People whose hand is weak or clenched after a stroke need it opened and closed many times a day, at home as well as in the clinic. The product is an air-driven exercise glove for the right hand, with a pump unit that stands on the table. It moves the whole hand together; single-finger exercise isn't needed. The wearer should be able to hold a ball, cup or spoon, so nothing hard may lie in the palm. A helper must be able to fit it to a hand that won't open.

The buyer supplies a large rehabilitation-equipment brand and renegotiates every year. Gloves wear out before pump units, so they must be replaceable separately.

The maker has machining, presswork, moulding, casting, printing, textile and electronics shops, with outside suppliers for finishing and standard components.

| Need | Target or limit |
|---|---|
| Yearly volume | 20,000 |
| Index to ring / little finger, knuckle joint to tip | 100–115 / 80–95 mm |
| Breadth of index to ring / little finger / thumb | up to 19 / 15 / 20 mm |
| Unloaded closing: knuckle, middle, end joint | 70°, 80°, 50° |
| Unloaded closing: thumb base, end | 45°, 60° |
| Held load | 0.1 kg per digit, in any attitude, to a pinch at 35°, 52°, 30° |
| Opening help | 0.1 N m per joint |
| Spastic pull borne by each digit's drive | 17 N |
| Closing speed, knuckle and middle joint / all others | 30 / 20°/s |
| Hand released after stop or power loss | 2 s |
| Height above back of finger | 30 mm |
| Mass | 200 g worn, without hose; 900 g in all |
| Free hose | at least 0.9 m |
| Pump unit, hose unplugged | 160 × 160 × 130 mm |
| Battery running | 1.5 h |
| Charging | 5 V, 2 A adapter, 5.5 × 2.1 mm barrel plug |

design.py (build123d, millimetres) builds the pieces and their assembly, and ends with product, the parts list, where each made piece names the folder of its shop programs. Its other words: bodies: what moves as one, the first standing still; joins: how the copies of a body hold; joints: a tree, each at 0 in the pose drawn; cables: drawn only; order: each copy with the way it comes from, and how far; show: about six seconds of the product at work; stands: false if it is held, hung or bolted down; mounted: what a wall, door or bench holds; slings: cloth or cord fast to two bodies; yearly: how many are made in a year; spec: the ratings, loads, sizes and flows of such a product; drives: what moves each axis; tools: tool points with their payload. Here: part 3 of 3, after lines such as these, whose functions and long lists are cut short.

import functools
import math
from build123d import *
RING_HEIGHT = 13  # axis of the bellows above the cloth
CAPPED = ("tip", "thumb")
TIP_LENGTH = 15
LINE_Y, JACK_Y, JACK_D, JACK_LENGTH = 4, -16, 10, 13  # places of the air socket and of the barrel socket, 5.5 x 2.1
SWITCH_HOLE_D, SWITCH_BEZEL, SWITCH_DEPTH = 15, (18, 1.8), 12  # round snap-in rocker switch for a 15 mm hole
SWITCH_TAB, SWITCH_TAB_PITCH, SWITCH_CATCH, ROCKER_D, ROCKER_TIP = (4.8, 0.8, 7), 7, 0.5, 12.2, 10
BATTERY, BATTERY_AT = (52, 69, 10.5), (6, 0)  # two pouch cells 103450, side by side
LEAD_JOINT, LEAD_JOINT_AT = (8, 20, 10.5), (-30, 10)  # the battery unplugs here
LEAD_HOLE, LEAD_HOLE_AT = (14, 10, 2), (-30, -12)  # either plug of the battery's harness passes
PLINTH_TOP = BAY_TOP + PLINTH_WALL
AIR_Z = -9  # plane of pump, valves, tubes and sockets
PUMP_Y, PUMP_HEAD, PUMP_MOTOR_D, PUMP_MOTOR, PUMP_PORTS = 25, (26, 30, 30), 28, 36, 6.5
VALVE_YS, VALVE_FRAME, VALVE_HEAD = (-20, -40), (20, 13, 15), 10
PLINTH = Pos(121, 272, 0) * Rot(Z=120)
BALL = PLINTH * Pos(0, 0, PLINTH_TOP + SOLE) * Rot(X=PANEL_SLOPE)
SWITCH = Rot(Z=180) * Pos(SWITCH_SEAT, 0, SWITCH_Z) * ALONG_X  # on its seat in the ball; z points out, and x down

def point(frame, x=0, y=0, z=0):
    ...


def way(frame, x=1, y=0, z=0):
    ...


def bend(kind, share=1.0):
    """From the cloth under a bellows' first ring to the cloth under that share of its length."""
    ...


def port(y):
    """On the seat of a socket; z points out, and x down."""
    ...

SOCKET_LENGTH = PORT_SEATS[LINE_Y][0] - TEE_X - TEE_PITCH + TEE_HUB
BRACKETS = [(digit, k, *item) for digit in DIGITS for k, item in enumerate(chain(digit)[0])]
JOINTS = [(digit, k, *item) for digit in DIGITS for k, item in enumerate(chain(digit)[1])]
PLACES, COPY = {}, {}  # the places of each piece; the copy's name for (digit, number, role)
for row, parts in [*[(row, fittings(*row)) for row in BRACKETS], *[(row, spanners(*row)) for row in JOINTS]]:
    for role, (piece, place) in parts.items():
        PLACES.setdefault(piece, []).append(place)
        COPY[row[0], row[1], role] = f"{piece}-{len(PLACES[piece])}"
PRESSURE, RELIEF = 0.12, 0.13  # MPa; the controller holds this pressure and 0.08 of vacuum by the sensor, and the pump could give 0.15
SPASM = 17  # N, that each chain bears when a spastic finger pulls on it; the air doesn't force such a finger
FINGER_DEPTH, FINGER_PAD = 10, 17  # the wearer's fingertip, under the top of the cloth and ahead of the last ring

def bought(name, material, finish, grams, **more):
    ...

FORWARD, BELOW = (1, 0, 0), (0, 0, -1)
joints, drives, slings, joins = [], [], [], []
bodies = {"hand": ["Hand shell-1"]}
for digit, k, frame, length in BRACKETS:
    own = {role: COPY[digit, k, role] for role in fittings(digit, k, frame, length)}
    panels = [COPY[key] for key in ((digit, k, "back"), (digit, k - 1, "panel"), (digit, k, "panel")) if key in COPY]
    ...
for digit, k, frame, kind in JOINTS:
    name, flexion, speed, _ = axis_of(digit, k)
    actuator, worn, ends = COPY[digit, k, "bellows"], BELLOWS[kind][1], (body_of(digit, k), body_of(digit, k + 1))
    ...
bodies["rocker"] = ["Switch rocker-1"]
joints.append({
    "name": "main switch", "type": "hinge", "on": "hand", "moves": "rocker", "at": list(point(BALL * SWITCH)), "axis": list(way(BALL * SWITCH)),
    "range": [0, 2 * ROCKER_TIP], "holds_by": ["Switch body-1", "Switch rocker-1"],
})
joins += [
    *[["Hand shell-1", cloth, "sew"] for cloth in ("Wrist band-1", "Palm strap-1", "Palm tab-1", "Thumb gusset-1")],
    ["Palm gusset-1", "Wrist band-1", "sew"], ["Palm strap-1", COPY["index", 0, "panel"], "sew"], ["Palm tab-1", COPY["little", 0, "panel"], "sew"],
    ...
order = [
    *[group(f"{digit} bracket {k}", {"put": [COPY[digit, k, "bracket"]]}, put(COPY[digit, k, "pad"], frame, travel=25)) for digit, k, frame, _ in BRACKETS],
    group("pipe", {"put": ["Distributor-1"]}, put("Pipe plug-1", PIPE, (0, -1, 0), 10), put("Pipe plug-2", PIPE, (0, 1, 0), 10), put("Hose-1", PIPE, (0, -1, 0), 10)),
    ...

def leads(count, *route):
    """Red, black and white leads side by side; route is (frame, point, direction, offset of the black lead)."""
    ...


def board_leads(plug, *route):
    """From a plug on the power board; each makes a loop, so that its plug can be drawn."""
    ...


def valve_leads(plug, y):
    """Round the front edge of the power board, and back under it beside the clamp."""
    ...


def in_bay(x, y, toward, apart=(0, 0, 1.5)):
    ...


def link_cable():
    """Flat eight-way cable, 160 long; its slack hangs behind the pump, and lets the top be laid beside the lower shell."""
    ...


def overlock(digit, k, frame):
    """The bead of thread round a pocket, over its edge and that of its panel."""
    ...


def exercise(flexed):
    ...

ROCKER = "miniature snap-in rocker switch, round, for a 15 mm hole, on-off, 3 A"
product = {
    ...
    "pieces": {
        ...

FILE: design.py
        "Vent valve": bought("miniature solenoid air valve 2/2, normally open, 7.4 V 0.6 W, 150 kPa, board pins", "steel DC01", "zinc steel", 6),
        "Switch body": bought(ROCKER, "PA6", "white plastic", 2.5),
        "Switch rocker": bought(ROCKER, "PC", "light grey plastic", 0.6),
        "Tee": bought("barbed tee for 2.5 mm tube", "PP", "white plastic", 0.3),
        "Relief valve": bought("miniature relief valve 130 kPa, 2.5 mm barb", "brass C360", "brass", 2),
        "Pressure sensor": bought("air pressure sensor module -100 to 200 kPa, 5 V, side port", "PBT-GF30", "black plastic", 1.5),
        "Battery": bought("lithium polymer battery pack 2 x 103450, 7.4 V 1800 mAh, with protection board and 100k thermistor", "PVC", "blue plastic", 72),
        "Lead joint": bought("JST SM connector, 3 ways, wire to wire", "PA6", "black plastic", 1.2),
        "Display": bought("LED display module with TM1640 driver, 5 V", "PC", "black plastic", 9),
        "Touch key": bought("sprung touch key electrode with solder leg, 9 x 12 mm, pressed to 10.5", "phosphor bronze", "nickel", 0.3),
        "Lead plug": bought("JST XH connector, 2 ways, header and keyed plug", "PA6", "white plastic", 0.4),
        "Battery plug": bought("JST XH connector, 3 ways, header and keyed plug", "PA6", "white plastic", 0.5),
        "Link plug": bought("JST PH connector, 8 ways, header and keyed plug", "PA6", "white plastic", 0.7),
        "Foot": {"bought": "FOOT 10x3", "finish": "grey rubber"},
        "Screw": {"bought": "TAPPING 2.9x9.5"},
        "Small screw": {"bought": "TAPPING 2.2x9.5"},
        "Pump screw": {"bought": "ISO7045 M3x10"},
        "Spacer": bought("aluminium round spacer M3 x 3, plain, outside 6", "aluminium 6061-T6", "aluminium", 0.2),
        "Washer": bought("large washer M3, DIN 9021, 3.2 x 9 x 0.8", "mild steel S235", "zinc steel", 0.3),
        "Lock washer": bought("spring lock washer M3, DIN 127 B, 3.1 x 6.2 x 0.8", "spring steel", "zinc steel", 0.1),
        "Insert": {"bought": "INSERT M3x4"},
    },
    "bodies": bodies,
    "joins": joins,
    "joints": joints,
    "drives": drives,
    "slings": slings,
    "tools": [{"on": COPY[digit, k, "sleeve"], "at": list(point(frame, FINGER_PAD, 0, -FINGER_DEPTH)), "payload_kg": 0.1} for digit, k, frame, length in BRACKETS if length == TIP_LENGTH],

    # 5 V 2 A: adapter, charging socket, charger plug, fuse, boost charger, battery.
    # 7.4 V, 2 A fuse: battery, lead joint, battery plug, switch plug, main switch, high-side switch, drive rail.
    #   The main switch is the stop: its contact cuts the drives whatever the controller does.
    #   The controller opens the high-side switch on the power and start/pause keys; so does its watchdog, by a reset.
    #   Pump 0.7 A (1.8 A starting): low-side driver, pump plug. Valves 0.16 A each: low-side drivers, valve plugs.
    #   Both valves on, the pump fills the glove; both off, it empties it.
    #   Vent valve 0.08 A: straight on the drive rail. Whenever that is dead, it lets pressure or vacuum off within a second.
    # 5 V 0.1 A: regulator behind the main switch; pressure sensor on the power board; link cable to controller, display and keys.
    "cables": [
        *board_leads("pump", ((26, 3, 23), (0.4, 1, 0), (1, -0.4, 0)), ((42, 15, 16), (1, 1, -0.6), (0.7, -0.7, 0)), ((48, 24, 5), (0, 0.3, -1), (0, -1.5, 0)), ((PUMP_MOTOR + 3, PUMP_Y, AIR_Z + 9), (-1, 0, 0), (0, -3, 0))),
        *valve_leads("fill valve", VALVE_YS[0]),
        *valve_leads("empty valve", VALVE_YS[1]),
        *board_leads(
            "charger", ((46, -21, 23), (1, -1, 0), (0.7, 0.7, 0)), ((53, -29, 10), BELOW, (0, 1, 0)), ((46, -26, -2), (-1, 0.4, -0.6), (0.4, 1, 0)), ((43, -19, -7), (0.2, 1, -0.4), (1, 0, 0)),
            (BALL * port(JACK_Y), (0, 0, -JACK_LENGTH), (0, 0, 1), (0, -1.5, 0)),
        ),
        *board_leads(
            "switch", ((-45, -36, 22), (-1, 0.7, 0), (0.6, 0.8, 0)), ((-55, -28, 8), (-0.1, 0.3, -1), (0, 1, 0)), ((-56, -18, -13), (0.3, 1, -0.8), (-1, 0.4, 0)),
            ((-47, -11, -19), (1, 0.7, 0), (-0.6, 0.9, 0)), ((-40, -4, -17), (0, 1, 0.2), (-1, 0, 0)), (BALL * SWITCH, (0, 0, -SWITCH_DEPTH - SWITCH_TAB[2]), (0, 0, 1), (0, SWITCH_TAB_PITCH / 2, 0)),
        ),
        *board_leads(
            "battery", ((-46, -17, 23), (-1, 0.2, 0), (0, 1.2, 0)), ((-55, -15, 12), BELOW, (0, 1.2, 0)), ((-46, -14, 1), FORWARD, (0, 1.2, 0)), ((-32, -14, -9), BELOW, (0.6, 1.1, 0)),
            (PLINTH, (*LEAD_HOLE_AT, PLINTH_TOP), BELOW, (1.2, 0, 0)), in_bay(LEAD_JOINT_AT[0], LEAD_JOINT_AT[1] - LEAD_JOINT[1] / 2, (0, 1, 0)),
        ),
        *leads(3, in_bay(LEAD_JOINT_AT[0], LEAD_JOINT_AT[1] + LEAD_JOINT[1] / 2, (0, 1, 0)), in_bay(BATTERY_AT[0] - BATTERY[0] / 2, 29, FORWARD)),
        *link_cable(),
        *[overlock(digit, k, frame) for digit, k, frame, length in BRACKETS if length == TIP_LENGTH],
    ],
    "order": order,
    "show": [{"move": exercise(flexed), "seconds": seconds} for flexed, seconds in ((0, 1), (1, 2), (0, 2))] + [{"move": {drive["joint"]: 0 for drive in drives}, "seconds": 1}],
    "stands": False,
    "mounted": ["Wrist band-1"],  # not bolted but worn on the wrist, while the pump unit stands on the table
    "spec": {
        "grams": 700,
        "volts": 7.4,
        "watts": 7.5,  # over a cycle; 8.5 while it fills
        "run_hours": 1.5,
        "loads": [
            *[{"in": part, "bar": RELIEF * 10} for part in ("Distributor-1", "Hose-1")],
            *[{"on": COPY[digit, k, "bracket"], "newtons": SPASM, "way": list(way(frame, -1)), "at": list(point(frame, z=RING_HEIGHT))} for digit, k, frame, length in BRACKETS if length == TIP_LENGTH],
        ],
        "flows": [
            {"of": "air", "bar": PRESSURE * 10, "in": list(point(BALL * port(LINE_Y), z=-SOCKET_LENGTH)), "out": list(point(frame * bend(kind, 0.5), z=RING_HEIGHT)), "bore": 2}
            for _, _, frame, kind in JOINTS if kind in CAPPED
        ],
    },
}
